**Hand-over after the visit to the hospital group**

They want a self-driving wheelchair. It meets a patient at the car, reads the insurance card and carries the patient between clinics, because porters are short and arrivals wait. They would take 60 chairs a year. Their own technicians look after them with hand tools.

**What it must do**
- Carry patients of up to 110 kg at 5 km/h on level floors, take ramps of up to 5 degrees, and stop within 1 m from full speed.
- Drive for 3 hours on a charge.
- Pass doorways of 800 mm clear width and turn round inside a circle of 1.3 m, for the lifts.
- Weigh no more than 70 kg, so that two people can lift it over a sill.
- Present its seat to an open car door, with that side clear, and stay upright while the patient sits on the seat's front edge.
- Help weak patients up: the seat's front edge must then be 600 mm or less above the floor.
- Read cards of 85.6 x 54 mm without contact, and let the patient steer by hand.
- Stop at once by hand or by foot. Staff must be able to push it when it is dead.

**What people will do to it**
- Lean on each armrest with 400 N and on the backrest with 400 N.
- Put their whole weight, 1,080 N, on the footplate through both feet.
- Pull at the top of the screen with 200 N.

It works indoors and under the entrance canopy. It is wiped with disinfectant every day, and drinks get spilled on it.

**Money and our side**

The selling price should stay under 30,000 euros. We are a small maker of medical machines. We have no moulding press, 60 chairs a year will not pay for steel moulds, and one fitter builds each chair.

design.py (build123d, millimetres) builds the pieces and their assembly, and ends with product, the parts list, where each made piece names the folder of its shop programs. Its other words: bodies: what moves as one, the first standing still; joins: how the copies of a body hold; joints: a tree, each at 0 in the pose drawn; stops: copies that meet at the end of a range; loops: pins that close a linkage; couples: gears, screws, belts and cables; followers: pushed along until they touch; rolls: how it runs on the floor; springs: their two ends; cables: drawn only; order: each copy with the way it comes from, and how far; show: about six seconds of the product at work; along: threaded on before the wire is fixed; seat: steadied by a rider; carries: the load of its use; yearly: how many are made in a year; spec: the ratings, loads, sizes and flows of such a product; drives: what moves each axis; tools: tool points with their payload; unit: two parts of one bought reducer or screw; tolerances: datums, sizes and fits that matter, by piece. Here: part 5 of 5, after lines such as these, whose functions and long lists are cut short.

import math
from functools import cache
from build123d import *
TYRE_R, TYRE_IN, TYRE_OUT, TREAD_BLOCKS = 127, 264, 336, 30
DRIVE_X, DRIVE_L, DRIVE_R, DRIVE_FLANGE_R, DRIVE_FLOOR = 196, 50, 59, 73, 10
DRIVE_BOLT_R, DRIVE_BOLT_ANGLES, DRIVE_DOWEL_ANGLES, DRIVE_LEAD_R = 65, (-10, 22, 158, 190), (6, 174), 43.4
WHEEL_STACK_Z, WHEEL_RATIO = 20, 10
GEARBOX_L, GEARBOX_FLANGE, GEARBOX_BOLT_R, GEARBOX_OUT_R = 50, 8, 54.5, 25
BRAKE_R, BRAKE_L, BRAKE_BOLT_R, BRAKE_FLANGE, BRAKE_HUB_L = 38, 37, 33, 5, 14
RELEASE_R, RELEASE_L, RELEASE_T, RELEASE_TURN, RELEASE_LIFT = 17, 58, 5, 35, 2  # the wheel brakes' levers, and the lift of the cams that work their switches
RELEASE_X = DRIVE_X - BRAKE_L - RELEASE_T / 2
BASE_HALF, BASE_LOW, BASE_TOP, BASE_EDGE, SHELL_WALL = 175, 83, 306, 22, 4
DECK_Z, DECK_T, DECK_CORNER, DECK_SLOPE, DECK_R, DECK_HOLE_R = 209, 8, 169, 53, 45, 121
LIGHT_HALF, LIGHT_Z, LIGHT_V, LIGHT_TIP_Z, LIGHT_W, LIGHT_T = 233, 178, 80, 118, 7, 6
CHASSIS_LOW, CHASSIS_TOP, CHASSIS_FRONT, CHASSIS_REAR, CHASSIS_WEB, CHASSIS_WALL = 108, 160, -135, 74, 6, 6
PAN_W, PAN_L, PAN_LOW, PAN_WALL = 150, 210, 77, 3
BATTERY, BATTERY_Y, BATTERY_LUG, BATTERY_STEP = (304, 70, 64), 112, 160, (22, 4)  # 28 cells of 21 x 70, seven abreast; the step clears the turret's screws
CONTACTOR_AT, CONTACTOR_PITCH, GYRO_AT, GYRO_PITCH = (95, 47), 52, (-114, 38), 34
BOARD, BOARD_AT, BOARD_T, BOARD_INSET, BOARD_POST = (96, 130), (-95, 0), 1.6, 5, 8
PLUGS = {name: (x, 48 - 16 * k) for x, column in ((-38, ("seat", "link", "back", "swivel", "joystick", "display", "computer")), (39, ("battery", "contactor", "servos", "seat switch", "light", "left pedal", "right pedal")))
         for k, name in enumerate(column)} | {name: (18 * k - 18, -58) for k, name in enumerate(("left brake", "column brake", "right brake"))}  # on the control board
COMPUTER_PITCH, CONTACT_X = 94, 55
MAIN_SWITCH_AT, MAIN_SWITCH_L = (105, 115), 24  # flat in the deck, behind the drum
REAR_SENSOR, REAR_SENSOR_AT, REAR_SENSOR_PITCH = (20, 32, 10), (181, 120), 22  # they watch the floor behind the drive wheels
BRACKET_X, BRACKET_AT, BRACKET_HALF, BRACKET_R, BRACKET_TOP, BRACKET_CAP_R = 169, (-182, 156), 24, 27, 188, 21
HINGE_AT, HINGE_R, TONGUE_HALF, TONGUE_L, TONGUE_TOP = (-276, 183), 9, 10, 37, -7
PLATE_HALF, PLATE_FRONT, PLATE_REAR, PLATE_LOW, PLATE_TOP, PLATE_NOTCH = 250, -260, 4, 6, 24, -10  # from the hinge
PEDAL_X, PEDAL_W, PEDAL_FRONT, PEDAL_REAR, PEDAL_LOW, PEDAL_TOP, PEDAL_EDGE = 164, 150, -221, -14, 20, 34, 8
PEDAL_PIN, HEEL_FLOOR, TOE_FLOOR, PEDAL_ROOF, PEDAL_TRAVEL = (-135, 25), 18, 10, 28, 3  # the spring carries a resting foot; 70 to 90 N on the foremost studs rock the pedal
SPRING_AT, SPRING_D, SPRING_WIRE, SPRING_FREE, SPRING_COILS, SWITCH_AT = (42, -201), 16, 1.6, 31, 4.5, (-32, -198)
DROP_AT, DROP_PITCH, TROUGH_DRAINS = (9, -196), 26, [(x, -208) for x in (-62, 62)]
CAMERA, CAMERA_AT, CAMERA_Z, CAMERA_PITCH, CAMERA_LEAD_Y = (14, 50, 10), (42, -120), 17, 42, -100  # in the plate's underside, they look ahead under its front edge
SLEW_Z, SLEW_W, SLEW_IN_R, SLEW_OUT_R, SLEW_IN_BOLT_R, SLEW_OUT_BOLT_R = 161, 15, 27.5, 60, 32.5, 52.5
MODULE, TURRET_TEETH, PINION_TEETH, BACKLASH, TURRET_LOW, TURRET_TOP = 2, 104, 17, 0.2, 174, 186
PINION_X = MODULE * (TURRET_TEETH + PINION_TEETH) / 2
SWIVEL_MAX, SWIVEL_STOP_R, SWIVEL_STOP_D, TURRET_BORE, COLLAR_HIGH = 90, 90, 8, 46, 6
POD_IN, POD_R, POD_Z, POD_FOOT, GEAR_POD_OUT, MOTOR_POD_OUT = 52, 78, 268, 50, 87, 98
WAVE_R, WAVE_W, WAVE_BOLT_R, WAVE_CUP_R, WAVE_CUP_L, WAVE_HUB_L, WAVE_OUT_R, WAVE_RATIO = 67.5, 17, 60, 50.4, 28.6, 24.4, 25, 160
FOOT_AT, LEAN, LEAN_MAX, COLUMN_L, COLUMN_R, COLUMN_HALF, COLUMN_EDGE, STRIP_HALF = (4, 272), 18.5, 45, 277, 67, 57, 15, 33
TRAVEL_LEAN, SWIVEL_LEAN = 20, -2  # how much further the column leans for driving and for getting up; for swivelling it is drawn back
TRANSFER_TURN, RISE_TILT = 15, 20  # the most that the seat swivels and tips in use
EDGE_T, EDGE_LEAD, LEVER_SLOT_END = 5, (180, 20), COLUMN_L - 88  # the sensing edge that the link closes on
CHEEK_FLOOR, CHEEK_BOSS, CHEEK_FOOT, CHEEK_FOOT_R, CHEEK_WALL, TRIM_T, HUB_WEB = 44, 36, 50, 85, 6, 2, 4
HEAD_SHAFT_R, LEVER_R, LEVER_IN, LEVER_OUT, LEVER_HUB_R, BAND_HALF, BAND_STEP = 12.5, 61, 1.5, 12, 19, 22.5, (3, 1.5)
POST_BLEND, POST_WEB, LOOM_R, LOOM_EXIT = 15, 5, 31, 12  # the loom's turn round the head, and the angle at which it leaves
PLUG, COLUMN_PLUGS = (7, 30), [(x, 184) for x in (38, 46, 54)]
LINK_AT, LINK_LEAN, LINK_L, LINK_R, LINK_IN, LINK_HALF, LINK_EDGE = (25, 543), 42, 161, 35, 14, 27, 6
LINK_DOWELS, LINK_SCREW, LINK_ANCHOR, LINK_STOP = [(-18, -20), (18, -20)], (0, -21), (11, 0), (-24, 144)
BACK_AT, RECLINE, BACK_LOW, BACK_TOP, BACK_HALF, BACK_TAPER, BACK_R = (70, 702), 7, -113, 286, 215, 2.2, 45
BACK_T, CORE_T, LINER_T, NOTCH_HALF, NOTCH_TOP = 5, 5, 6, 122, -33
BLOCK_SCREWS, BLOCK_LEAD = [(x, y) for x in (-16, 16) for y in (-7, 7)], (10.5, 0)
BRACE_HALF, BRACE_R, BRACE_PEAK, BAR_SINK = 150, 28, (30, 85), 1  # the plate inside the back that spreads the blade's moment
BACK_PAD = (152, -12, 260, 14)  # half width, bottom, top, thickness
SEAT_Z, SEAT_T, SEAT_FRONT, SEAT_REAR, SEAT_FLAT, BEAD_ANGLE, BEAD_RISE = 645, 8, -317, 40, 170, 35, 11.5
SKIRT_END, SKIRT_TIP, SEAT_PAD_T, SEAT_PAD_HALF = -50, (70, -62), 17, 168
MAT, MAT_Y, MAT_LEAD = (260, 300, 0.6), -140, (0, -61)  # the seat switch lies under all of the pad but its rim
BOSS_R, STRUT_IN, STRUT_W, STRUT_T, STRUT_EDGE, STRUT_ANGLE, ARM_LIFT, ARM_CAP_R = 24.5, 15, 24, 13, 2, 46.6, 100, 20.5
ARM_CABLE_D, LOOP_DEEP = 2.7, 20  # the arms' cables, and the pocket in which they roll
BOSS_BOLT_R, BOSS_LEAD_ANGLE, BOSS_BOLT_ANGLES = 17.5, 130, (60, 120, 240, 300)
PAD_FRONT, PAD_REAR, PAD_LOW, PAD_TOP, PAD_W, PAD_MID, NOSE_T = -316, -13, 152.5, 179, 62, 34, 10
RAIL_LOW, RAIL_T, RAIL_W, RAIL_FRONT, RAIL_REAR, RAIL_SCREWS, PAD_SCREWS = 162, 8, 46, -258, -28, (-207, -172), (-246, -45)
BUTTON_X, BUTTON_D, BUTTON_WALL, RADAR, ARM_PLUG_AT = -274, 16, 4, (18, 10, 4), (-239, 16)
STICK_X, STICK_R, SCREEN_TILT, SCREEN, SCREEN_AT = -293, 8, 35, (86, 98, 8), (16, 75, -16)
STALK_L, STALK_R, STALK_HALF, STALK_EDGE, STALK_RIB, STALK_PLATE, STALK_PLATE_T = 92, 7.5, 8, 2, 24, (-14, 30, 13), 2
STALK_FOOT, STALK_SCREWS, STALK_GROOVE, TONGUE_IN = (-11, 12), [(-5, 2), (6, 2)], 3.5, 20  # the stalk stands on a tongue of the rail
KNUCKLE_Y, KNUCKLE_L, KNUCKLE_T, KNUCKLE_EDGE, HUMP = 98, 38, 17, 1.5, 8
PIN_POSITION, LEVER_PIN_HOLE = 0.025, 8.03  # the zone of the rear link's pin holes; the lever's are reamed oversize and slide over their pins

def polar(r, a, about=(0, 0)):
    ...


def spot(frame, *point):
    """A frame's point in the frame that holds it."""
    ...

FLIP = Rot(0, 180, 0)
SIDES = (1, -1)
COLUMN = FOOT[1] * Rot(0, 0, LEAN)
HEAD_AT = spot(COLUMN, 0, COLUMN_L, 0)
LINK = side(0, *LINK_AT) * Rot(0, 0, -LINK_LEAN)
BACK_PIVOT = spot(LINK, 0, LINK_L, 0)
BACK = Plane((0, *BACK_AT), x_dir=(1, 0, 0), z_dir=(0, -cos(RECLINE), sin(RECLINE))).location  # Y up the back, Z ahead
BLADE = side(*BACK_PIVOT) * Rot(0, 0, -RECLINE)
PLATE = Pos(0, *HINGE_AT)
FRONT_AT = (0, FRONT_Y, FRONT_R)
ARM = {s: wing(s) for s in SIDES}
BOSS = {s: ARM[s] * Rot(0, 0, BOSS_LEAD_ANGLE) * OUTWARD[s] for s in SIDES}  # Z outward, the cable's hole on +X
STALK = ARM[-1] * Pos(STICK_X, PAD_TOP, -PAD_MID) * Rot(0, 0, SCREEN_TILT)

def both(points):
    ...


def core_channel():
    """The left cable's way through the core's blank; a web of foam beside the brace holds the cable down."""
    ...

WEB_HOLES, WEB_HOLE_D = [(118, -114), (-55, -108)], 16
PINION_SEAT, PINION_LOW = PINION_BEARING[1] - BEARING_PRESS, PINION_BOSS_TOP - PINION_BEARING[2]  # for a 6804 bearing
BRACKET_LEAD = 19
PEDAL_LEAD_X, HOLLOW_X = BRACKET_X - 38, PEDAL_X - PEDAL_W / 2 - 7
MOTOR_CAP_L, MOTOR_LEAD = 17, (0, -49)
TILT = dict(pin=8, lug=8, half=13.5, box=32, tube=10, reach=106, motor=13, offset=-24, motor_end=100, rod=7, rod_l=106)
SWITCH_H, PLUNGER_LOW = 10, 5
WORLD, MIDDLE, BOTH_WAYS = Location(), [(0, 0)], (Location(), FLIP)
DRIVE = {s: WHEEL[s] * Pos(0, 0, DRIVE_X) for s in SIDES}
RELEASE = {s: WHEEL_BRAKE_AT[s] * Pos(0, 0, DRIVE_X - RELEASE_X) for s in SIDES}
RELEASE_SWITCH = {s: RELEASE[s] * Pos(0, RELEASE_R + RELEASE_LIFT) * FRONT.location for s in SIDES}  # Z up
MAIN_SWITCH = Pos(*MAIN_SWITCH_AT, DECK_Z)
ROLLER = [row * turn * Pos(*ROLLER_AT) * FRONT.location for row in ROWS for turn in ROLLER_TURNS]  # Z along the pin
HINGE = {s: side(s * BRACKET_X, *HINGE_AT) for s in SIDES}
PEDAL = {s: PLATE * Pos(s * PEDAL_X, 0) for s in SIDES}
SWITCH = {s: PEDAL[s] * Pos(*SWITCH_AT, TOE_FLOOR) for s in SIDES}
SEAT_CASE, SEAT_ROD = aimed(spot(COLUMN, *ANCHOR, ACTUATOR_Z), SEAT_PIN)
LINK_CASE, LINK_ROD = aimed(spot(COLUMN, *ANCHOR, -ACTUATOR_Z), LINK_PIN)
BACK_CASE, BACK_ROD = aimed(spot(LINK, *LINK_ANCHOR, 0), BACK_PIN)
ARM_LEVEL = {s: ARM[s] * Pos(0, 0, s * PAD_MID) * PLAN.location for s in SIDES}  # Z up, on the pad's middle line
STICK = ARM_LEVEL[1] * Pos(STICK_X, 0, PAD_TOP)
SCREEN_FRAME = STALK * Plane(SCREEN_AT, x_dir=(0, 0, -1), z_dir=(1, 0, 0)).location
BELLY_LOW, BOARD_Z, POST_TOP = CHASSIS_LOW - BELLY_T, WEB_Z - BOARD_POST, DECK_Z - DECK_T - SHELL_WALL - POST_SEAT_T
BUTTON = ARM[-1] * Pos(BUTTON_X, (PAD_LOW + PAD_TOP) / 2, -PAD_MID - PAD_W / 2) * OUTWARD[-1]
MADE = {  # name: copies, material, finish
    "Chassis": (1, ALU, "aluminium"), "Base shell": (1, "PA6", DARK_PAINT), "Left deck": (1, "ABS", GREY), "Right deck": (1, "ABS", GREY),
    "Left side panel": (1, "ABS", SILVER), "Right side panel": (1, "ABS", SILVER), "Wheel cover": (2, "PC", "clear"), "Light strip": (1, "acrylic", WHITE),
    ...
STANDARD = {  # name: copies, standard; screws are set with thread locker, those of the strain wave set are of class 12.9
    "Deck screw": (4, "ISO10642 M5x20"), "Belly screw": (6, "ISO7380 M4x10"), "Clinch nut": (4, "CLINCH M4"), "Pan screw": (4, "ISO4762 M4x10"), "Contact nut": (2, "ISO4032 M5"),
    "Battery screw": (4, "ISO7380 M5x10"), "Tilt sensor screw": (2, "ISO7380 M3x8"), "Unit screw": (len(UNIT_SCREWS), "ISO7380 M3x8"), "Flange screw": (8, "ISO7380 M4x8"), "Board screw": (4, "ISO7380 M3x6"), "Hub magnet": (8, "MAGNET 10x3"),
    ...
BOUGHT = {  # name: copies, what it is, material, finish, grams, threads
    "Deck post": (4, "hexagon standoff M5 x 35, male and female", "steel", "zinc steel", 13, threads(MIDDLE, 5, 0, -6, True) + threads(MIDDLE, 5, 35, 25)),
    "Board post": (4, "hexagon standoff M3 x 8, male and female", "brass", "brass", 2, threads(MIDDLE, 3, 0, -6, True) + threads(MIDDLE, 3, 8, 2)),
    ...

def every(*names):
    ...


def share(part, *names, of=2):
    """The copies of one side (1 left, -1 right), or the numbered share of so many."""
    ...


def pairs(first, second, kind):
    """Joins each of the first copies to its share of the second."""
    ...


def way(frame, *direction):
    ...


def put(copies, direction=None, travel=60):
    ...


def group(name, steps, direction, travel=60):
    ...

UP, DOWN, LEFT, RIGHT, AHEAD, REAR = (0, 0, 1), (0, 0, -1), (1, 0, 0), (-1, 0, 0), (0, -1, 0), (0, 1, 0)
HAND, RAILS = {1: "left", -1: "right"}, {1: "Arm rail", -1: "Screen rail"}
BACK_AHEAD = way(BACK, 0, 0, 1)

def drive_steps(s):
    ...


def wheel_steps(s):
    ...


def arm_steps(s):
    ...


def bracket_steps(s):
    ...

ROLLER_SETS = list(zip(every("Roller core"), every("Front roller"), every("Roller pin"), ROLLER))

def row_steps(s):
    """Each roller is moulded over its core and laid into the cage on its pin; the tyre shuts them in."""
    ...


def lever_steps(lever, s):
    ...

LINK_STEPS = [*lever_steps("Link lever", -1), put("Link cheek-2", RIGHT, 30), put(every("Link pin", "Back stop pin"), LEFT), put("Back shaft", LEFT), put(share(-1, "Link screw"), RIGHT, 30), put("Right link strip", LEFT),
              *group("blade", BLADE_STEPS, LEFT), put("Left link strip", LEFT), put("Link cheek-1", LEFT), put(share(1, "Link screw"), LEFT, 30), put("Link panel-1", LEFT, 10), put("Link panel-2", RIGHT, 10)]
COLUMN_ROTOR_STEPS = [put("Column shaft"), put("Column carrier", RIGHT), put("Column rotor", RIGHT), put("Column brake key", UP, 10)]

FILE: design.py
TURRET_STEPS = [
    put("Column cheek-2"), put("Column plug", LEFT, 20), put(["Column brake-1", "Column brake disc-1"], LEFT), put(share(2, "Brake screw", of=3), LEFT), put(every("Spacer", "Head shaft", "Anchor pin"), LEFT, 40),
    put(share(-1, "Spacer screw", "Head screw"), RIGHT, 30), put("Right strip", LEFT, 100), put("Pinch edge", LEFT, 100), put("Rear strip-2", LEFT, 100), *group("link", LINK_STEPS, LEFT, 130), put("Anchor sleeve", LEFT),
    *group("seat post", lever_steps("Seat post", 1), LEFT, 90), put("Left strip", LEFT), put("Rear strip-1", LEFT), put("Column cheek-1", LEFT), put(share(1, "Spacer screw", "Head screw"), LEFT, 30),
    put(["Column panel-1", "Friction shim-1"], LEFT, 20), put(["Column panel-2", "Friction shim-2"], RIGHT, 20), put("Foot hub-1", LEFT, 20), put("Foot hub-2", RIGHT, 20), put("Hub screw", RIGHT, 30),
    *[put(share(s, "Foot bearing outer", "Foot bearing inner"), (s, 0, 0), 20) for s in SIDES],
    *group("column rotor", COLUMN_ROTOR_STEPS, RIGHT, 190), put("Friction shim-3", LEFT, 70),
    *group("gear side", [put("Gear housing"), put("Circular spline", LEFT, 20)], LEFT, 70),
    put("Flexspline", LEFT, 70), *group("clamp ring", [put("Clamp ring"), put("Shaft seal", LEFT, 20)], LEFT, 70), put("Flexspline screw", LEFT, 90), put("Wave key", [[0, 0, 8], [40, 0, 8]]), put("Wave generator", LEFT, 40),
    put("Wave shim", LEFT, 20), put(share(1, "Cap bearing outer", "Cap bearing inner"), LEFT, 20), put("Gear cap", LEFT, 20), put("Gear cap screw", LEFT, 40),
    *group("motor side", [put("Motor housing"), put("Column stator", RIGHT, 40)], RIGHT, 70),
    put(share(-1, "Cap bearing outer", "Cap bearing inner"), RIGHT, 20), *group("motor cap", [put("Motor cap"), put("Wave washer", LEFT, 20)], RIGHT, 20), put("Motor cap screw", RIGHT, 30),
    put("Encoder magnet", RIGHT, 10), put("Encoder", RIGHT, 10), put("Encoder screw", RIGHT, 20),
    *group("turret plate", [put("Turret plate"), put(every("Housing dowel", "Bore collar"), UP, 20), put("Turret stop pin", DOWN, 20), put(["Swivel bearing inner-1", "Swivel bearing outer-1"], DOWN, 10), put("Swivel outer screw", DOWN, 30)], DOWN, 20), put("Housing screw", DOWN, 40)]
FRONT_WHEEL_STEPS = [put("Front hub"), *row_steps(1), *row_steps(-1), put(share(1, "Front bearing outer", "Front bearing inner"), LEFT, 30), put("Front spacer", RIGHT, 50),
                     put(share(-1, "Front bearing outer", "Front bearing inner"), RIGHT, 30)]
FRONT_STEPS = [put("Front arm"), *group("front wheel", FRONT_WHEEL_STEPS, AHEAD, 90), put("Front shim", AHEAD, 90), put("Front axle", LEFT, 70), put("Arm inlay-1", LEFT, 10), put("Arm inlay-2", RIGHT, 10)]
BELLY_STEPS = [put("Belly plate"), put("Clinch nut", UP, 10), put(every("Scanner", "Computer", "Rear sensor"), DOWN, 10), put("Unit screw", UP, 20), put("Battery", UP, 10), put("Battery screw", DOWN, 20)]
DECK_STEPS = [put("Left deck"), put(["Main switch-1", "Main switch cap-1"], UP, 30), put("Main switch nut", DOWN, 30)]
PAN_STEPS = [put("Belly pan"), put("Charge contact", DOWN, 20), put("Contact nut", UP, 40)]
FOOTPLATE_STEPS = [put("Footplate"), *[put(share(s, "Pedal switch", "Switch plunger"), UP, 30) for s in SIDES], put("Drop sensor", UP, 30), put(every("Switch screw", "Drop sensor screw", "Pedal spring"), UP, 30),
                   *[step for s in SIDES for step in (*group(f"{HAND[s]} pedal", [put(share(s, "Pedal")), put(share(s, "Pedal block"), DOWN, 20), put(share(s, "Pedal pin"), (s, 0, 0), 140)], UP, 30),
                                                      *group(f"{HAND[s]} hinge", [put(share(s, "Foot hinge")), put(share(s, "Hinge bush"), LEFT, 50)], DOWN, 40))], put("Depth camera", DOWN, 20), put(every("Hinge screw", "Pedal screw", "Camera screw"), DOWN, 40)]
BACK_STEPS = [put("Back shell"), put("Back bar", way(BACK, 0, 0, -1), 10), put("Back brace", BACK_AHEAD, 10), put("Bar screw", BACK_AHEAD, 20),
              *[step for s in SIDES for step in (put(share(s, "Arm pivot"), way(BOSS[s], 0, 0, 1), 10), put(share(s, "Pivot screw"), way(BOSS[s], 0, 0, -1), 20), put(share(s, "Arm stop pin", "Pivot grommet"), way(BOSS[s], 0, 0, 1), 50))]]

ORDER = [
    put("Chassis"), put(["Pinion bearing outer-1", "Pinion bearing inner-1"], UP, 30), put("Pinion", UP, 30),  # pressed while an anvil still reaches the inner ring from below
    *drive_steps(1), *drive_steps(-1), put(every("Servo drive", "Contactor", "Board post"), DOWN), put("Flange screw", DOWN), put("Control board", DOWN), put("Board screw", DOWN),
    *group("swivel motor", [put(["Swivel motor-1", "Swivel motor shaft-1"]), put("Pinion key", LEFT, 10)], DOWN, 80), put("Swivel motor screw", UP, 20),
    put(every("Deck post", "Swivel stop pin", "Web collar", "Tilt sensor"), UP, 10), put(every("Tilt sensor screw", "Post sleeve"), UP, 20),
    *group("shell", [put("Base shell"), put("Light strip", REAR, 10), put("LED bar", [[0, -165, 0], [0, 0, -130]])], UP, 150),
    *group("front arm", FRONT_STEPS, AHEAD, 130), put("Arm screw", UP, 50), *bracket_steps(1), *bracket_steps(-1), put("Bracket screw", UP, 50),
    *group("turret", TURRET_STEPS, UP, 160), put("Swivel inner screw", DOWN, 70), *group("belly", BELLY_STEPS, DOWN, 100), put("Belly screw", DOWN, 30), *group("pan", PAN_STEPS, DOWN, 30), put("Pan screw", DOWN, 40),
    *group("left deck", DECK_STEPS, (0.5, 0, 0.866), 260), put("Right deck", (-0.5, 0, 0.866), 260), put("Deck screw", UP, 30),
    *[put(share(s, "Drum half"), [[25 * s, 0, 0], [130 * s, 0, 170]]) for s in SIDES], put(share(1, "Drum screw"), AHEAD), put(share(-1, "Drum screw"), REAR),
    *[step for s, out in ((1, AHEAD), (-1, REAR)) for step in group(f"dome {s % 3}", [put(share(s, "Dome")), put(share(s, "Dome magnet", "Slot lip"), [-v for v in out], 30)], out)], put("Release handle", UP, 40),
    *wheel_steps(1), *wheel_steps(-1),
    *group("back", BACK_STEPS, BACK_AHEAD, 20), put("Blade screw", BACK_AHEAD, 30), put("Back core", BACK_AHEAD, 130), put("Back liner", BACK_AHEAD, 130),
    *[put(share(s, "Liner ring"), way(BOSS[s], 0, 0, -1), 20) for s in SIDES], put("Back pad", BACK_AHEAD, 20),
    put("Seat frame", UP, 20), put("Post screw", UP, 30), put("Seat shell", [[0, 0, 10], [0, -100, 100]]), put("Seat screw", UP, 20), put("Seat switch", UP, 10), put("Seat pad", (0, -0.7071, 0.7071), 60), *arm_steps(1), *arm_steps(-1),
    *group("footplate", FOOTPLATE_STEPS, AHEAD), *[put(share(s, "Hinge pin"), (s, 0, 0)) for s in SIDES],
    put(every("Hinge cap")[::2], LEFT, 10), put(every("Hinge cap")[1::2], RIGHT, 10)]

BODIES = {
    "base": ["Chassis-1"],
    **{f"{HAND[s]} rotor": share(s, "Wheel shaft", "Wheel carrier", "Wheel rotor", "Motor bearing inner", "Wheel brake key", "Gearbox key", "Wheel brake disc", "Gearbox input") for s in SIDES},
    **{f"{HAND[s]} wheel": share(s, "Gearbox output", "Rim", "Tyre", "Inner disc", "Trim ring", "Wheel dish", "Wheel screw", "Hub cap", "Hub magnet", "Spoke") for s in SIDES},
    **{f"{HAND[s]} release": share(s, "Brake lever", "Release handle") for s in SIDES}, **{f"{HAND[s]} release plunger": share(s, "Release plunger") for s in SIDES}, "main switch": ["Main switch cap-1"],
    "front wheel": every("Front hub", "Roller cage", "Front tyre", "Roller pin", "Front bearing outer"),
    **{f"roller {k + 1}": [core, roller] for k, (core, roller, _, _) in enumerate(ROLLER_SETS)},
    "footplate": every("Footplate", "Foot hinge", "Hinge bush", "Hinge screw", "Pedal block", "Pedal screw", "Pedal pin", "Pedal spring", "Pedal switch", "Switch screw", "Drop sensor", "Drop sensor screw", "Depth camera", "Camera screw"),
    **{f"{HAND[s]} pedal": share(s, "Pedal") for s in SIDES}, **{f"{HAND[s]} plunger": share(s, "Switch plunger") for s in SIDES},
    "pinion": every("Pinion", "Swivel motor shaft", "Pinion key", "Pinion bearing inner"),
    "turret": every("Turret plate", "Bore collar", "Housing dowel", "Turret stop pin", "Wave washer", "Swivel bearing outer", "Swivel outer screw", "Housing screw", "Gear housing", "Motor housing", "Foot bearing outer", "Circular spline", "Gear cap", "Gear cap screw", "Motor cap",
                    "Motor cap screw", "Cap bearing outer", "Encoder", "Encoder screw", "Column stator", "Drum half", "Drum screw", "Dome", "Dome magnet", "Slot lip"),
    "column rotor": every("Column shaft", "Column carrier", "Column rotor", "Column brake key", "Wave key", "Column brake disc", "Wave generator", "Wave shim", "Cap bearing inner", "Encoder magnet"),
    "column": every("Column cheek", "Column panel", "Left strip", "Right strip", "Rear strip", "Pinch edge", "Foot hub", "Foot bearing inner", "Flexspline", "Friction shim", "Clamp ring", "Shaft seal", "Flexspline screw", "Hub screw", "Spacer", "Spacer screw", "Anchor pin", "Anchor sleeve",
                    "Head shaft", "Head screw", "Column brake", "Column plug") + share(2, "Brake screw", of=3),
    "seat": every("Seat post", "Seat frame", "Post screw", "Seat shell", "Seat screw", "Seat switch", "Seat pad") + share(1, "Head bush", "Crank pin"),
    "link": every("Link lever", "Link cheek", "Link panel", "Left link strip", "Right link strip", "Link pin", "Back stop pin", "Back shaft", "Link screw") + share(-1, "Head bush", "Crank pin"),
    "seat actuator": ["Lift actuator-1"], "seat rod": ["Lift rod-1"], "link actuator": ["Lift actuator-2"], "link rod": ["Lift rod-2"], "back actuator": ["Tilt actuator-1"], "back rod": every("Tilt rod", "Tilt pin"),
    "back": every("Back blade", "Blade bush", "Cable bush", "Back bar", "Back shell", "Back brace", "Bar screw", "Blade screw", "Back core", "Back liner", "Back pad", "Liner ring", "Arm pivot", "Pivot screw", "Pivot grommet", "Arm stop pin", "Arm cap", "Cap screw"),
    **{f"{HAND[s]} arm": every(f"{HAND[s].title()} strut", f"{HAND[s].title()} arm pad", RAILS[s], *fittings) + share(s, "Arm bush", "Rail screw", "Pad insert", "Pad screw", "Nose insert", "Radar", "Arm plug")
       for s, fittings in ((1, ["Joystick"]), (-1, ["Stalk plate", "Stalk", "Stalk screw", "Knuckle", "Knuckle screw", "Screen case", "Case screw", "Display", "Stop button", "Stop button nut"]))},
    "joystick": ["Joystick lever-1"], "stop knob": ["Stop knob-1"]}
GLUED = [("Left side panel", "Base shell"), ("Right side panel", "Base shell"), ("Wheel cover", "Base shell"), ("Light strip", "Base shell"), ("LED bar", "Light strip"), ("Wheel stator", "Drive housing"),
         ("Wheel rotor", "Wheel carrier"), ("Motor can", "Drive housing"), ("Tyre", "Rim"), ("Inner disc", "Rim"), ("Trim ring", "Rim"), ("Hub magnet", "Hub cap"), ("Spoke", "Hub cap"), ("Arm inlay", "Front arm"),
         ("Roller cage", "Front hub"), ("Roller pin", "Roller cage"), ("Front tyre", "Roller cage"),  # with toughened epoxy, which also beds the pins' ends
         ("Bracket cap", "Bracket"), ("Hinge cap", "Bracket"), ("Column stator", "Motor housing"), ("Column rotor", "Column carrier"), ("Encoder magnet", "Column shaft"),
         ("Dome magnet", "Dome"), ("Column panel", "Column cheek"), ("Left strip", ["Column cheek-1"]), ("Right strip", ["Column cheek-2"]), ("Rear strip", "Column cheek"), ("Seat pad", "Seat shell"), ("Link panel", "Link cheek"),
         ("Left link strip", ["Link cheek-1"]), ("Right link strip", ["Link cheek-2"]), ("Cable bush", "Back blade"), ("Pivot grommet", "Arm pivot"), ("Back core", "Back shell"), ("Back liner", "Back core"), ("Back pad", "Back liner"), ("Liner ring", "Back core"),
         ("Nose insert", every("Left arm pad", "Right arm pad")), ("Joystick", "Left arm pad"), ("Stalk plate", "Right arm pad"), ("Display", "Screen case"), ("Slot lip", "Dome"), ("Pinch edge", "Right strip"),
         ("Radar", "Nose insert"), ("Arm plug", every(*RAILS.values())), ("Column plug", ["Column cheek-2"]), ("Seat switch", "Seat shell"), ("Back brace", "Back shell"), ("Web collar", "Chassis"), ("Bore collar", "Turret plate"),
         ("Foot bearing outer", every("Gear housing", "Motor housing")), (["Cap bearing outer-1"], "Gear cap")]  # these outer rings slide in, with retaining compound; the motor cap's floats on its wave washer
PRESSED = [("Shaft seal", "Clamp ring"), ("Crank pin", every("Seat post", "Link lever")), ("Back stop pin", ["Link cheek-2"]),
           ("Clinch nut", "Belly plate"), ("Drive dowel", "Chassis"), ("Motor bearing outer", "Drive housing"), ("Motor bearing inner", "Wheel shaft"), ("Wheel carrier", "Wheel shaft"), ("Housing dowel", "Turret plate"),
           ("Front bearing outer", "Front hub"), ("Swivel stop pin", "Chassis"), ("Turret stop pin", "Turret plate"), ("Hinge pin", "Bracket"), ("Hinge bush", "Foot hinge"), ("Pedal pin", "Pedal block"), ("Pinion bearing outer", "Chassis"),
           ("Pinion bearing inner", "Pinion"), ("Foot bearing inner", "Foot hub"),
           ("Cap bearing inner", "Column shaft"), ("Column carrier", "Column shaft"), ("Anchor pin", ["Column cheek-2"]), ("Head bush", every("Seat post", "Link lever")), ("Link pin", ["Link cheek-2"]),
           ("Tilt pin", "Tilt rod"), ("Blade bush", "Back blade"), ("Arm stop pin", "Arm pivot"), ("Arm bush", every("Left strut", "Right strut")), ("Pad insert", every("Left arm pad", "Right arm pad"))]
JOINS = [join for kind, table in (("glue", GLUED), ("press", PRESSED)) for first, second in table for join in pairs(first, second, kind)]
JOINS += pairs("Dome magnet", "Drum screw", "magnet") + pairs("Hub magnet", "Wheel screw", "magnet") + pairs("Front roller", "Roller core", "overmould")


def hinge(name, parent, at, limits=None, axis=LEFT, **more):
    return {"name": name, "type": "hinge", "on": parent, "moves": name, "at": list(at), "axis": list(axis), **({"range": list(limits)} if limits else {}), **more}


def slide(name, parent, frame, limits, **more):
    """A plunger or button that moves along a frame's Z."""
    return {"name": name, "type": "slide", "on": parent, "moves": name, "at": list(spot(frame, 0, 0, 0)), "axis": way(frame, 0, 0, 1), "range": list(limits), **more}


def actuator(name, parent, case, stroke):
    at = spot(case, 0, 0, 0)
    return [hinge(f"{name} actuator", parent, at, (-12, 12)), {"name": f"{name} rod", "type": "slide", "on": f"{name} actuator", "moves": f"{name} rod", "at": list(at), "axis": way(case, 0, 1, 0), "range": list(stroke)}]


def push(joint, case, rod, newtons, speed):
    """An actuator's drive, rated at its least lever arm over the joint's range."""
    joint = next(j for j in JOINTS if j["name"] == joint)
    foot, pin = (Vector(0, f.position.Y - joint["at"][1], f.position.Z - joint["at"][2]) for f in (case, rod))
    arm = min(foot.cross(p).length / (p - foot).length for p in (pin.rotate(Axis.X, a) for a in joint["range"])) / 1000
    return {"joint": joint["name"], "rated": int(newtons * arm), "peak": int(1.2 * newtons * arm), "speed": speed, "brake": True}


LEVEL = LEAN - LEAN_MAX  # the head's turn that keeps the seat level at full lean
# The controller keeps seat, link and back clear of each other: seat and link lean back together, the link follows the seat forward, and the back then swings upright.
# The base has no wheel behind its drive axle and stands on three wheels, so the controller keeps the weight inside them. Its limits hold whatever the seat switch reads:
# - It drives and parks with the seat straight and level and the column TRAVEL_LEAN further forward. With 110 kg it then stands to 13 degrees rearward and 12 over the diagonals.
#   Slope, acceleration and cornering count together, as the one lean that the tilt sensor reads, and this is held to 8 degrees: 1 m/s2 on the level, 0.35 up a 6 degree ramp, the steepest that it takes.
# - It drives only on floor that it has seen, and so only with the footplate down. The depth cameras see 1.5 m ahead of the front wheel, across all three tracks, and from its cap of 5 km/h the brakes alone
#   stop it in 0.65 m, or 0.86 on a slippery floor; downhill it keeps to 0.8 m/s. It reverses at 0.15 m/s behind the rear sensors, and turns on the spot at 45 degrees a second between the drop sensors.
# - The footplate is no step. The rider gets on and off from the floor, on the level, and the seat swivels or tips only once the cameras' inclinometers show the plate folded.
#   The whole chair turns on the spot to face the car's door, and its brakes close. The seat then swivels TRANSFER_TURN at most, and only drawn back over the base, at SWIVEL_LEAN.
#   The column moves only with the seat straight. For getting up, it tips RISE_TILT at TRAVEL_LEAN: the hips are then 620 above the floor.
# - The rest of the ranges is for service, on a code at the screen, and only while the seat switch reads empty and sound.
JOINTS = [
    *[hinge(f"{HAND[s]} {part}", "base", spot(DRIVE[s], 0, 0, z)) for s in SIDES for part, z in (("wheel", DRIVE_L + GEARBOX_L - 10), ("rotor", DRIVE_FLOOR - 3))], hinge("front wheel", "base", FRONT_AT),
    *[hinge(f"roller {k + 1}", "front wheel", spot(frame, 0, 0, 0), axis=way(frame, 0, 0, 1)) for k, frame in enumerate(ROLLER)],
    *[hinge(f"{HAND[s]} release", "base", spot(RELEASE[s], 0, 0, 0), (0, RELEASE_TURN), holds_by=share(s, "Wheel brake", "Brake lever")) for s in SIDES],  # pushed forward, the wheel runs free and all drives are cut
    *[slide(f"{HAND[s]} release plunger", "base", RELEASE_SWITCH[s], (0, RELEASE_LIFT + 0.3)) for s in SIDES], slide("main switch", "base", MAIN_SWITCH, (-2.4, 0), holds_by=["Main switch-1", "Main switch cap-1"]),
    hinge("footplate", "base", spot(HINGE[1], 0, 0, 0), (0, 90), RIGHT, holds_by=["Hinge bush-1", "Hinge pin-1"]),
    *[hinge(f"{HAND[s]} pedal", "footplate", spot(PEDAL[s], 0, *PEDAL_PIN), (0, PEDAL_TRAVEL)) for s in SIDES],
    *[slide(f"{HAND[s]} plunger", "footplate", SWITCH[s] * Pos(0, 0, SWITCH_H), (-4, 0)) for s in SIDES],
    {**hinge("swivel", "base", (0, 0, SLEW_Z), (-SWIVEL_MAX, SWIVEL_MAX), UP), "moves": "turret"}, hinge("pinion", "base", (PINION_X, 0, PINION_LOW), axis=UP),
    hinge("column", "turret", (0, *FOOT_AT), (-LEAN, LEAN_MAX - LEAN)), hinge("column rotor", "turret", (0, *FOOT_AT)),
    hinge("seat", "column", HEAD_AT, (LEVEL, 80), after={"link": LEVEL}), *actuator("seat", "column", SEAT_CASE, (-61, 19)),
    hinge("link", "column", HEAD_AT, (LEVEL, 60), after={"seat": 80}), *actuator("link", "column", LINK_CASE, (-58, 22)),
    hinge("back", "link", BACK_PIVOT, (-90, 0), after={"seat": 80, "link": 60}), *actuator("back", "link", BACK_CASE, (-38.5, 1.5)),
    *[hinge(f"{HAND[s]} arm", "back", spot(BOSS[s], 0, 0, STRUT_IN), (0, ARM_LIFT), way(ARM[s], 0, 0, -1), holds_by="hand") for s in SIDES],
    {"name": "joystick", "type": "ball", "on": "left arm", "moves": "joystick", "at": list(spot(STICK, 0, 0, -1)), "axis": way(STICK, 0, 0, 1), "range": [-12, 12], "holds_by": ["Joystick-1", "Joystick lever-1"]},
    slide("stop knob", "right arm", BUTTON, (-3.9, 0), holds_by=["Stop button-1", "Stop knob-1"])]


def run(body, *points, frame=WORLD):
    return [(body, Vector(spot(frame, *p))) for p in points]


def cable(d, *runs):
    points = [point for part in runs for point in part]
    tangents = [(points[min(k + 1, len(points) - 1)][1] - p).normalized() + (p - points[max(k - 1, 0)][1]).normalized() if 0 < k < len(points) - 1 else points[max(k, 1)][1] - points[max(k, 1) - 1][1] for k, (_, p) in enumerate(points)]
    return {"d": d, "finish": "black rubber", "through": [[body, [round(v, 2) for v in p], [round(v, 3) for v in t.normalized()]] for (body, p), t in zip(points, tangents)]}


def pair(d, *runs):
    """Both leads of a switch, side by side."""
    return [cable(d, *[[(body, p + Vector(s * d / 2, 0, 0)) for body, p in part] for part in runs]) for s in SIDES]


def plug(name, low, lane=None):
    """From a plug of the control board down to a height under it, and along a lane through the ribs' notch."""
    x, y, z = spot(Pos(*BOARD_AT, BOARD_Z) * FLIP, *PLUGS[name], BOARD_T + 7)
    inward = 14 if x < BOARD_AT[0] else -12 if lane is not None and abs(y - lane) > 12 else 0
    return run("base", (x, y, z), *([(x + inward * 0.3, y + (lane - y) * 0.12, low + 6), *([(x + inward, (y + lane) / 2, low)] if inward else []), (-44, lane, low)] if lane is not None else [(x, y, low + 10)]))


def riser(k, z):
    """The k-th of eight ways up through the swivel's bore, or the middle one, and into the column's foot at Z."""
    x, y = polar(11 * (k < 8), 45 * k)
    return run("base", (x - 10, y, 126), (x, y, 144), (x, y, 165)) + run("turret", (x, y, 188)) + (run("column", (20 + 4 * (k % 3), -24, z), frame=COLUMN) if z is not None else [])


def round_head(r, angle, z):
    return (*polar(r, angle, (0, COLUMN_L)), z)


def to_column_plug(k):
    """Up the column's rear channel to the k-th plug behind the right panel."""
    (x, y), z = COLUMN_PLUGS[k], PLUG[0] / 2 - CHEEK_FLOOR
    return riser(k, 8 + 4 * k) + run("column", (53, 25, 4 + 3 * k), (56, 88, 4 * k - 30), (56, 146, 4 * k - 36), ((x + 56) / 2, 161, z + k), (x, y - PLUG[1] / 2, z), frame=COLUMN)


def to_link(k, z):
    """From the k-th plug once round the lever's hub, a loose turn that opens and closes with the link, then along the lever's groove and into the link at Z."""
    (x, y), lane, beside = COLUMN_PLUGS[k], 3 * k + 3 - CHEEK_FLOOR, 3 * (k - 1)
    groove = lambda r: round_head(r, LOOM_EXIT + math.degrees(beside / r), 1.8 - LEVER_OUT)
    return (run("column", (x, y + PLUG[1] / 2, PLUG[0] / 2 - CHEEK_FLOOR), (x - 10, 228, lane), round_head(LOOM_R, -85, lane), round_head(LOOM_R, -130, lane), frame=COLUMN)
            + run("link", round_head(LOOM_R, 100, lane), round_head(LOOM_R - 2, 62, lane + 10), round_head(LOOM_R + 2, 28 + 2 * beside, -17), groove(LOOM_R + 13), groove(LEVER_R), frame=COLUMN)
            + run("link", (-41, -4 + beside / 2, z - 2), (-31, 1, z), (-29.3, 12, z), (-29.3, 34, z), frame=LINK))


def rolled(s, x, y):
    """A point of the core's blank, in the backrest."""
    across, r = Pos(BACK_HALF, BACK_LOW) * Rot(0, 0, BACK_TAPER) * Pos(-BACK_R, 0), BACK_R - BACK_T - CORE_T / 2
    u, v, _ = spot(across.inverse(), x, y, 0)
    bent = min(max(u, 0), r * math.pi / 2)
    x, y, z = spot(across, min(u, 0) + r * math.sin(bent / r), v, BACK_R - r * math.cos(bent / r) + max(u - bent, 0))
    return (s * x, y, z)


def to_arm(s, k):
    """In a loose bight through the link's cheek, along the blade, behind the liner, through the pivot, in a rolling loop in the strut's boss and along the strut to the plug under the pad."""
    arm, channel, lead = f"{HAND[s]} arm", [Vector(p) for p in core_channel()], s * (BLOCK_LEAD[0] + 0.3)
    bends = [a + (b - a) * f for a, b in zip(channel, channel[1:]) for f in ((0, 0.25, 0.5, 0.75) if a is channel[0] else (0.3,))]
    up_strut, in_boss = lambda r: (*polar(r, 90 + STRUT_ANGLE), s * (STRUT_IN + 2.5)), lambda a, deep: (*polar(BOSS_BOLT_R, BOSS_LEAD_ANGLE + a), s * (STRUT_IN + deep))
    bight = [(-25, 48, 14), (-10, 60, 18), (14, 68, 18), (22, 82, 18), (12, 96, 18), (-12, 100, 17), (-23, 108, 13), (-21, 122, 10), (-15, 139, 10), (-17, 153, 10)]
    return (to_link(k, 7 * s) + run("link", *[(x, y, s * z) for x, y, z in bight], frame=LINK) + run("back", (-24, 14, 10 * s), frame=BLADE)
            + run("back", (lead, 0, -18), (lead, 0, 1), (lead + s, 0, 5), (lead + 7 * s, 0, 6.4), (s * 60, 0, 6.4), (s * (BRACE_HALF - 2), 0, 6.4), *[rolled(s, p.X, p.Y) for p in bends], frame=BACK)
            + run("back", (BOSS_BOLT_R, 0, -6), (BOSS_BOLT_R, 0, 2), (BOSS_BOLT_R, 0, STRUT_IN - 2), frame=BOSS[s]) + run("back", in_boss(0, 9), in_boss(28, LOOP_DEEP - 1.6), frame=ARM[s])
            + run(arm, in_boss(50, LOOP_DEEP - 1.6), in_boss(77, LOOP_DEEP / 2), in_boss(50, 1.6), in_boss(24, 2), up_strut(BOSS_BOLT_R + 7), up_strut(45), up_strut(120), up_strut(192), up_strut(215), (-172, RAIL_LOW - 4, s * 13), (-204, RAIL_LOW - 4, s * 13), (-215, RAIL_LOW - 4, s * 13), arm_plug(s, 1), frame=ARM[s]))


def arm_plug(s, end):
    return (ARM_PLUG_AT[0] + end * PLUG[1] / 2, RAIL_LOW - PLUG[0] / 2, s * ARM_PLUG_AT[1])


def in_nose(s, *points):
    """From the front of the arm's plug into the pad's nose."""
    return run(f"{HAND[s]} arm", arm_plug(s, -1), *[(x, y, s * z) for x, y, z in ((-262, RAIL_LOW - 3, PAD_MID - 9), *points)], frame=ARM[s])


def to_pedal(s, hole, *rest):
    groove, top = s * (BRACKET_X - BRACKET_LEAD), BRACKET_TOP - 3.5
    x, y, low = s * PEDAL_X + SWITCH_AT[0], SWITCH_AT[1], TOE_FLOOR + 3.5
    return (run("footplate", (x, y + 7, low), *([(x + 8, y + 12.5, low), (-PEDAL_LEAD_X - 9, y + 12.5, low)] if s < 0 else []), (s * PEDAL_LEAD_X, y + 20, low), (s * PEDAL_LEAD_X, PEDAL_PIN[0], low), (s * PEDAL_LEAD_X, -90, 15.5), (s * PEDAL_LEAD_X, -40, 15.5), (s * PEDAL_LEAD_X, 4, 15.5), frame=PLATE)
            + run("base", (groove - 4 * s, HINGE_AT[0] + 22, top + 9), (groove, HINGE_AT[0] + 42, top + 1), (groove, -200, top), (groove, -160, top), (groove - 2 * s, -143, top + 6), (groove - 14 * s, -134, top + 2), *([(-90, -122, 176)] if s < 0 else []),
                  (hole[0], hole[1] - 5, 169), (hole[0], hole[1] - 5, 140), *rest))


def to_camera(s):
    """From the camera through the notch into the pedal's trough, to the pedal's cable at the switch."""
    x, y, low = s * PEDAL_X + SWITCH_AT[0], SWITCH_AT[1], TOE_FLOOR + 2
    trough = [(HOLLOW_X - 8, CAMERA_LEAD_Y, low - 1), (HOLLOW_X + 8, CAMERA_LEAD_Y, low - 0.5), (HOLLOW_X + 24, CAMERA_LEAD_Y - 10, low), (HOLLOW_X + 34, y + 40, low)]
    return run("footplate", *[(s * u, v, w) for u, v, w in ((CAMERA_AT[0] + 10, CAMERA_AT[1] + CAMERA[0] / 2, low), *trough)], *([(-PEDAL_X + 20, y + 18, low), (x + 12, y + 17, low)] if s < 0 else []), (x, y + 7, low + 3), frame=PLATE)


# Rails: the main switch wakes the battery. Its 60 A outlet feeds the three servo drives (10 and 6 mm2) through the contactor, and their minus wires run straight back.
# The wheel drives give their motors 40 A peak (3 x 2.5 mm2), but draw 24 A each at most, so the torque falls with the speed; the column's gives 10 A (3 x 1 mm2).
# The 15 A outlet feeds the control board by a 15 A plug: 24 V, 3 A through a 5 A fuse, and through a relay and a 12 A fuse four bridges of 2.9 A. The charge contacts are dead until the chair has docked.
# 5 V, 2 A from the board's converter for processor, joystick, display, radars, drop sensors, depth cameras and feedback; the computer feeds the scanners with 5 V, and tilt sensor and rear sensors with 24 V and CAN.
# Wheel motors and column motor: a servo drive each, with Hall sensors in the motor's cable; the column's encoder has its own. Swivel motor and three actuators: a bridge each, feedback in the same cable.
# Radars and display are on CAN in the arms' cables, drop sensors and depth cameras in the pedals'; one that falls silent stops the chair.
# The joystick has two opposed outputs an axis. These and the four feedbacks are pulled down and filtered, so an open or shorted core reads outside 0.5 to 4.5 V and stops the drives.
# Seat switch (a cable of its own) and pinch edge (in the back actuator's) have end resistors: a fault reads as occupied, or as a trapped finger, on which link and column go back.
# Wheel brakes, column brake, contactor and light: a low-side switch each. A self-holding relay feeds contactor, bridges' relay and brakes. The stop button and both pedals each break both sides of its coil,
# and the processor compares the two sides; the brake levers' switches, in the brakes' cables, break its feed. Any of them cuts all drives and the brakes' current, until all are closed and the stop is reset on the screen.
# No plug fits a socket of another function. The arms' cables are of eight fine-stranded cores for robots, and are drawn through their bushes with bare crimp contacts,
# which then click into the plugs; joystick, screen, link and backrest come off at these plugs.
# But for the drives' supply, the charge wires and the seat switch's leads, each cable has all the cores of its plug and is drawn as one
CABLES = [
    cable(7, run("base", (16, 77, 122), (20, 45, 120), (48, 24, 116), (78, 26, 114), (84, 40, 124))),  # battery to contactor
    cable(4.5, plug("battery", 114), run("base", (-118, 36, 112), (-60, 28, 112), (-28, 40, 114), (-18, 62, 118), (-18, 77, 118))),
    cable(3, plug("contactor", 124, 22), run("base", (44, 22, 124), (70, 28, 126), (84, 32, 134))),
    *[cable(5, run("base", (104 - 6 * k, 40, 124), (98 - 6 * k, 22, 113), *way_there)) for k, way_there in enumerate((  # contactor to the servo drives
        [(90, -50, 113), (86, -74, 120), (86, -80, 132)], [(70, -26, 112), (0, -36, 112), (-50, -40, 112), (-76, -70, 114), (-86, -90, 121), (-88, -95, 132)], [(84, 4, 119), (84, -2, 132)]))],
    *[cable(5, run("base", (4 - 6 * k, 77, 128), (8 - 8 * k, 46, 124), *way_there)) for k, way_there in enumerate((  # minus wires
        [(44, 14, 116), (66, 6, 118), (72, 0, 132)], [(42, 6, 112), (74, -30, 112), (76, -66, 116), (76, -78, 132)], [(-24, -10, 113), (-50, -34, 113), (-82, -68, 114), (-94, -88, 121), (-96, -93, 132)]))],
    cable(3, run("base", (*MAIN_SWITCH_AT, DECK_Z - MAIN_SWITCH_L), (MAIN_SWITCH_AT[0] + 10, BATTERY_Y, 177), (150, BATTERY_Y - 2, 177), (168, BATTERY_Y - 4, 160), (BATTERY[0] / 2, BATTERY_Y - 4, 142))),
    cable(3, plug("servos", 124, -4), run("base", (0, -24, 124), (44, -24, 122), (56, -22, 132))), cable(3, run("base", (60, -32, 132), (60, -42, 122), (60, -62, 122), (60, -72, 132))),  # CAN, from drive to drive
    cable(3, run("base", (52, -72, 132), (54, -56, 118), (40, -43, 118), (-48, -44, 119), (-66, -70, 121), (-78, -84, 132))),
    cable(9, run("base", (DRIVE_X + 14, 0, TYRE_R + DRIVE_LEAD_R), (DRIVE_X - 4, 0, TYRE_R + DRIVE_LEAD_R), (172, -22, 171), (167, -48, 173), (150, -68, 180), (130, -92, 188), (118, -112, 168), (118, -112, 150), (110, -113, 124), (92, -110, 118), (80, -106, 132))),
    cable(9, run("base", (-DRIVE_X - 14, 0, TYRE_R + DRIVE_LEAD_R), (4 - DRIVE_X, 0, TYRE_R + DRIVE_LEAD_R), (-172, -22, 171), (-167, -48, 172), (-146, -70, 174), (-84, -102, 188), (-55, -106, 168), (-55, -106, 140), (-66, -107, 118), (-88, -108, 116), (-98, -108, 132))),
    cable(3, plug("left brake", 114, -30), run("base", (60, -14, 112), (140, -20, 113), (150, -24, 121), (DRIVE_X - BRAKE_L, -24, 124))),

    cable(3, plug("right brake", 114), run("base", (-112, -44, 113), (-138, -24, 116), (-150, -24, 122), (BRAKE_L - DRIVE_X, -24, 124))),
    *[cable(2, run("base", (s * RELEASE_X, -10, 103), (s * (RELEASE_X - 1), -22, 108), (s * (RELEASE_X - 1), -25, 118), (s * (DRIVE_X - BRAKE_L), -24, 124))) for s in SIDES],  # the levers' switches
    cable(4.5, plug("swivel", 117, 2), run("base", (30, -14, 116), (70, -40, 117), (100, -96, 117), (110, -118, 120), (121, -120, 132), (121, -102, 137))),
    cable(3, plug("light", 122), run("base", (-138, 8, 118), (-150, 22, 122), (-155, 31, 131), (-155.5, 35, 146), (-156, 38, 162), (-156, 60, 172), (-160, 130, 178), (-160, BASE_HALF - LIGHT_T - 3, LIGHT_Z))),
    cable(3.5, plug("computer", 116), run("base", (-62, -20, 113), (-48, 14, 113), (-24, 34, 112), (-16, 34, 100), (-14, 18, 94))),
    cable(3, run("base", (6, 18, 98), (4, 40, 98), (0, 59, 100))), *[cable(3, run("base", (s * 40, -46, 98), (s * 42, -52, 99), (s * 44, -57, 100))) for s in SIDES],  # scanners
    cable(3, run("base", (GYRO_AT[0] - 11, GYRO_AT[1], CHASSIS_TOP + 6), (-148, 38, 169), (-158, 38.5, 156), (-157.5, 38, 138), (-154.5, 28, 121), (-138, 22, 116), (-60, 22, 111), (-28, 38, 112), (-22, 40, 101), (-22, 18, 94))),  # tilt sensor
    cable(3, run("base", (GYRO_AT[0] - 11, GYRO_AT[1] + 7, CHASSIS_TOP + 6), (-150, 43, 174), (-172, 78, 168), (-REAR_SENSOR_AT[0], 110, 138), (-REAR_SENSOR_AT[0], REAR_SENSOR_AT[1] - 1.6, 116), (-REAR_SENSOR_AT[0], REAR_SENSOR_AT[1] - 1.6, BELLY_LOW))),  # and on to the rear sensors
    cable(3, run("base", *[(s * x, y, z) for s in (-1, 1) for x, y, z in ((REAR_SENSOR_AT[0], REAR_SENSOR_AT[1] + 1.6, BELLY_LOW), (REAR_SENSOR_AT[0], REAR_SENSOR_AT[1] + 1.6, 116), (174, 130, 162), (146, 134, 176))[::-s]])),
    *[cable(3, run("base", (s * CONTACT_X, 40, PAN_LOW + 12), (s * 46, 42, 98), (s * 28, 46, 102), (s * 22, 54, 113), (s * 24, 77, 130))) for s in SIDES],  # charging
    *[cable(2, run("footplate", (DROP_AT[0], DROP_AT[1] + 7, TOE_FLOOR + 3), (DROP_AT[0] - 7, DROP_AT[1] + 11, TOE_FLOOR + 3), (SWITCH_AT[0] + 14, SWITCH_AT[1] + 10, TOE_FLOOR + 5), (SWITCH_AT[0], SWITCH_AT[1] + 7, TOE_FLOOR + 5), frame=PEDAL[s])) for s in SIDES],
    *[cable(2.4, to_camera(s)) for s in SIDES],
    cable(3, to_pedal(1, WEB_HOLES[0], (110, -117, 120), (94, -106, 113), (62, -70, 112), (40, -45, 112), (-50, -46, 124), (-110, -36, 122)), plug("left pedal", 116)[::-1]),
    cable(3, to_pedal(-1, WEB_HOLES[1], (-58, -107, 122), (-70, -94, 114), (-110, -60, 113)), plug("right pedal", 112)[::-1]),
    cable(6, run("base", (58, -8, 132), (44, -2, 118), (16, 6, 122)), riser(3, None)[1:], run("turret", (-12, 20, 198), (-26, 44, 195), (-58, 66, 193), (-94, 60, 193), (-112, 28, 199), (-116, 8, 214), (-MOTOR_POD_OUT - 8, 4, 223), (-MOTOR_POD_OUT - 3, 4, 223))),
    cable(3, run("base", (58, 4, 132), (44, 8, 122), (10, 2, 126)), riser(4, None)[1:], run("turret", (-15, -16, 196), (-28, -40, 193), (-58, -66, 192), (-98, -63, 193), (-112, -36, 200), (-116, -16, 218), (-118, -4, 244), (-MOTOR_POD_OUT - MOTOR_CAP_L - 4, 4, FOOT_AT[1] - 14))),
    cable(3, plug("column brake", 122, -20), riser(5, 14), run("column", (26, -4, 9), (24, 2, BRAKE_L - CHEEK_BOSS), frame=COLUMN)),
    *[cable(4.5, plug(name, 128, 10 + 4 * s), riser(6.5 + 0.5 * s, 24 + 3 * s), run("column", (46, 10, 14 + 10 * s), (46, 52, 18 * s), frame=COLUMN), run(f"{name} actuator", (57, 26, 0), frame=case))
      for name, s, case in (("seat", 1, SEAT_CASE), ("link", -1, LINK_CASE))],
    *pair(1.2, plug("seat switch", 122, 2), riser(8, 4), run("column", (50, 25, 10), (56, 88, 4), (56, 146, 2), (52, 163, 1), (37, 188, 0), (30, 232, 0), round_head(26, -75, 0), round_head(26, -120, 0), frame=COLUMN),
          run("seat", round_head(26, 130, 0), round_head(40, 88, 0), frame=COLUMN), run("seat", (0, -97, 596), (0, -105, 622), (0, -98, 630), (0, -74, 630), (*MAT_LEAD, 640), (*MAT_LEAD, SEAT_Z + SEAT_T))),
    cable(3, plug("back", 128, 6), to_column_plug(0)), cable(3, to_link(0, 0), run("back actuator", (-40, 50, 0), (-40, 102, 0), (-33, 112, 0), (-25, TILT["motor_end"], 0), frame=BACK_CASE)),
    cable(1.5, run("column", *[(x, y, -z) for x, y, z in ((50.4, *EDGE_LEAD), (44, *EDGE_LEAD), (36, 172, 25), (34, 162, 34), (37, 162, 40), (COLUMN_PLUGS[0][0], COLUMN_PLUGS[0][1] - PLUG[1] / 2, CHEEK_FLOOR - PLUG[0] / 2))], frame=COLUMN)),  # pinch edge
    cable(ARM_CABLE_D, plug("joystick", 126, -10), to_column_plug(1)), cable(ARM_CABLE_D, to_arm(1, 1)), cable(2.4, in_nose(1, (STICK_X + 16, PAD_TOP - 14, PAD_MID - 2), (STICK_X + STICK_R, PAD_TOP - 10, PAD_MID))),
    cable(2, in_nose(1, (STICK_X, RAIL_LOW - 3, PAD_MID - 9), (PAD_FRONT + 6 + RADAR[2], RAIL_LOW + 1, PAD_MID - 6))),
    cable(ARM_CABLE_D, plug("display", 126, -15), to_column_plug(2)), cable(ARM_CABLE_D, to_arm(-1, 2)),
    cable(2.4, in_nose(-1, (BUTTON_X, RAIL_LOW - 5, PAD_MID), (STICK_X + 10, RAIL_LOW - 2, PAD_MID + 5.5)),
          run("right arm", *[(0, y, STALK_GROOVE / 2 - STALK_HALF) for y in (-11, 20, SCREEN_AT[1] - 14)], (0, SCREEN_AT[1] - 6, -10), (3, SCREEN_AT[1] - 1, -14.5), (HUMP, SCREEN_AT[1], SCREEN_AT[2]), (SCREEN_AT[0] + 2, *SCREEN_AT[1:]), frame=STALK)),
    cable(3, in_nose(-1, (BUTTON_X + 6, RAIL_LOW - 6.5, PAD_MID + 2), (BUTTON_X + 1, RAIL_LOW - 4, PAD_MID + 10))),
    cable(2, in_nose(-1, (STICK_X + 12, RAIL_LOW - 7, PAD_MID - 2), (STICK_X, RAIL_LOW - 5, PAD_MID + 6), (PAD_FRONT + 6 + RADAR[2], RAIL_LOW + 1, PAD_MID + 7)))]


def leaning(lean):
    """The column so much further forward, the seat level."""
    return {"column": lean, "seat": -lean, "link": -lean}


def pin_holes(points, z):
    """Holes that are reamed in one set-up and held in place closely, since all their pins go in at once and all bear."""
    return [{"at": [*p, z], "size": "H7", "position": PIN_POSITION} for p in points]


product = {
    "name": "Autonomous hospital wheelchair",
    "yearly": 60,
    "pieces": {**{name: {"folder": name.lower().replace(" ", "_"), "material": material, "finish": finish} for name, (_, material, finish) in MADE.items()},
               **{name: {"bought": standard} for name, (_, standard) in STANDARD.items()},
               **{name: {"bought": what, "material": material, "finish": finish, "grams": grams, **({"threads": tapped_holes} if tapped_holes else {})} for name, (_, what, material, finish, grams, tapped_holes) in BOUGHT.items()}},
    "tolerances": {"Link cheek": {"general": "ISO 2768-mK", "features": pin_holes(LINK_DOWELS + both([LINK_ANCHOR, LINK_STOP]) + [(0, LINK_L)], LINK_IN + 2)},
                   "Link lever": {"general": "ISO 2768-mK", "features": pin_holes(LINK_DOWELS, 0)}},
    "bodies": BODIES, "joins": JOINS, "joints": JOINTS, "cables": CABLES, "order": ORDER,
    "stops": [*[{"joint": f"{HAND[s]} arm", "at": at, "between": [f"{HAND[s].title()} strut-1", *share(s, "Arm stop pin")]} for s in SIDES for at in (0, ARM_LIFT)],
              {"joint": "footplate", "at": 0, "between": ["Foot hinge-1", "Bracket-1"]}, {"joint": "footplate", "at": 90, "between": ["Foot hinge-1", "Bracket-1"]},
              *[{"joint": f"{HAND[s]} pedal", "at": 0, "between": [*share(s, "Pedal"), "Footplate-1"]} for s in SIDES],
              *[{"joint": "swivel", "at": s * SWIVEL_MAX, "between": ["Turret stop pin-1", *share(s, "Swivel stop pin")]} for s in SIDES],
              {"joint": "back", "at": 0, "between": ["Back blade-1", "Back stop pin-1"]}],
    "loops": [{"between": [f"{name} rod", name], "at": list(spot(rod, 0, 0, 0)), "axis": list(LEFT)} for name, rod in (("seat", SEAT_ROD), ("link", LINK_ROD), ("back", BACK_ROD))],
    "couples": [*[{"follows": f"{HAND[s]} rotor", "drive": f"{HAND[s]} wheel", "ratio": WHEEL_RATIO, "between": share(s, "Gearbox input", "Gearbox output"), "unit": True} for s in SIDES],
                {"follows": "pinion", "drive": "swivel", "ratio": -TURRET_TEETH / PINION_TEETH, "between": ["Pinion-1", "Turret plate-1"]},
                {"follows": "column rotor", "drive": "column", "ratio": -WAVE_RATIO, "between": ["Wave generator-1", "Flexspline-1"], "unit": True}],
    "followers": [{"joint": f"{HAND[s]} {joint}", "between": share(s, *between), "toward": 1} for joint, between in (("plunger", ("Switch plunger", "Pedal")), ("release plunger", ("Release plunger", "Brake lever"))) for s in SIDES],
    "springs": [{"copy": share(s, "Pedal spring")[0], "from": ["footplate", list(spot(PEDAL[s], *SPRING_AT, TOE_FLOOR - 1.5))], "to": [f"{HAND[s]} pedal", list(spot(PEDAL[s], *SPRING_AT, PEDAL_ROOF))]} for s in SIDES],
    "rolls": {"along": list(AHEAD), "wheels": [["left wheel", "Tyre-1"], ["right wheel", "Tyre-2"], ["front wheel", *every("Front roller")]]},
    "drives": [*[{"joint": f"{HAND[s]} wheel", "by": share(s, "Wheel stator", "Wheel rotor"), "rated": 22, "peak": 50, "speed": 750, "brake": True} for s in SIDES],
               {"joint": "column", "by": ["Column stator-1", "Column rotor-1"], "rated": 445, "peak": 645, "speed": 5, "brake": True},  # the reducer bears 451 on average, 647 at the peak
               {"joint": "swivel", "by": ["Swivel motor-1", "Swivel motor shaft-1"], "rated": 35, "peak": 70, "speed": 9, "brake": True},
               {**push("seat", SEAT_CASE, SEAT_ROD, 6000, 3), "by": ["Lift actuator-1", "Lift rod-1"]}, {**push("link", LINK_CASE, LINK_ROD, 6000, 3), "by": ["Lift actuator-2", "Lift rod-2"]},
               {**push("back", BACK_CASE, BACK_ROD, 5000, 4), "by": ["Tilt actuator-1", "Tilt rod-1"]}],
    "tools": [{"on": "Seat pad-1", "at": [0, -110, SEAT_Z + SEAT_T + SEAT_PAD_T], "payload_kg": 110}],
    "carries": [{"on": ["Seat pad-1"], "newtons": 1080}],
    "show": [{"move": leaning(TRAVEL_LEAN), "seconds": 0.8},  # it takes its driving pose
             {"move": {"roll": 600}, "seconds": 1.2},  # drives up to the car's door
             {"move": {**leaning(SWIVEL_LEAN), "footplate": 90}, "seconds": 1},  # draws the seat in over the wheels, while the footplate is folded
             {"move": {"swivel": TRANSFER_TURN, "left arm": ARM_LIFT}, "seconds": 1.3},  # turns the seat to the door and opens its side
             {"move": {"swivel": 0, "left arm": 0}, "seconds": 1},
             {"move": leaning(TRAVEL_LEAN), "seconds": 0.8},  # brings the rider's feet down ahead of the plate
             {"move": {"seat": RISE_TILT - TRAVEL_LEAN, "link": RISE_TILT / 2 - TRAVEL_LEAN, "back": -RISE_TILT / 2}, "seconds": 1.2},  # tips the seat for getting up; the backrest follows, its arms level to push on
             {"move": {**leaning(0), "back": 0}, "seconds": 1},
             {"move": {"footplate": 0}, "seconds": 0.6}],
    "spec": {"grams": 52000, "volts": 24,
             "loads": [*[{"on": f"{HAND[s].title()} arm pad-1", "newtons": 400, "way": list(DOWN), "at": list(spot(ARM_LEVEL[s], (PAD_FRONT + PAD_REAR) / 2, 0, PAD_TOP))} for s in SIDES],
                       {"on": "Footplate-1", "newtons": 1080, "way": list(DOWN), "at": list(spot(PLATE, 0, -90, PLATE_TOP))},
                       *[{"on": share(s, "Pedal")[0], "newtons": 540, "way": list(DOWN), "at": list(spot(PEDAL[s], 0, (PEDAL_FRONT + PEDAL_REAR) / 2, PEDAL_TOP))} for s in SIDES],  # proof loads, as if the rider's whole weight came on the feet
                       {"on": "Screen case-1", "newtons": 200, "way": way(SCREEN_FRAME, 0, 0, 1), "at": list(spot(SCREEN_FRAME, 0, SCREEN[1] / 2, SCREEN[2] / 2))},  # a rider pulls on the screen
                       {"on": "Back pad-1", "newtons": 400, "way": way(BACK, 0, 0, -1), "at": list(spot(BACK, 0, 120, BACK_T + CORE_T + LINER_T + BACK_PAD[3]))}]}}
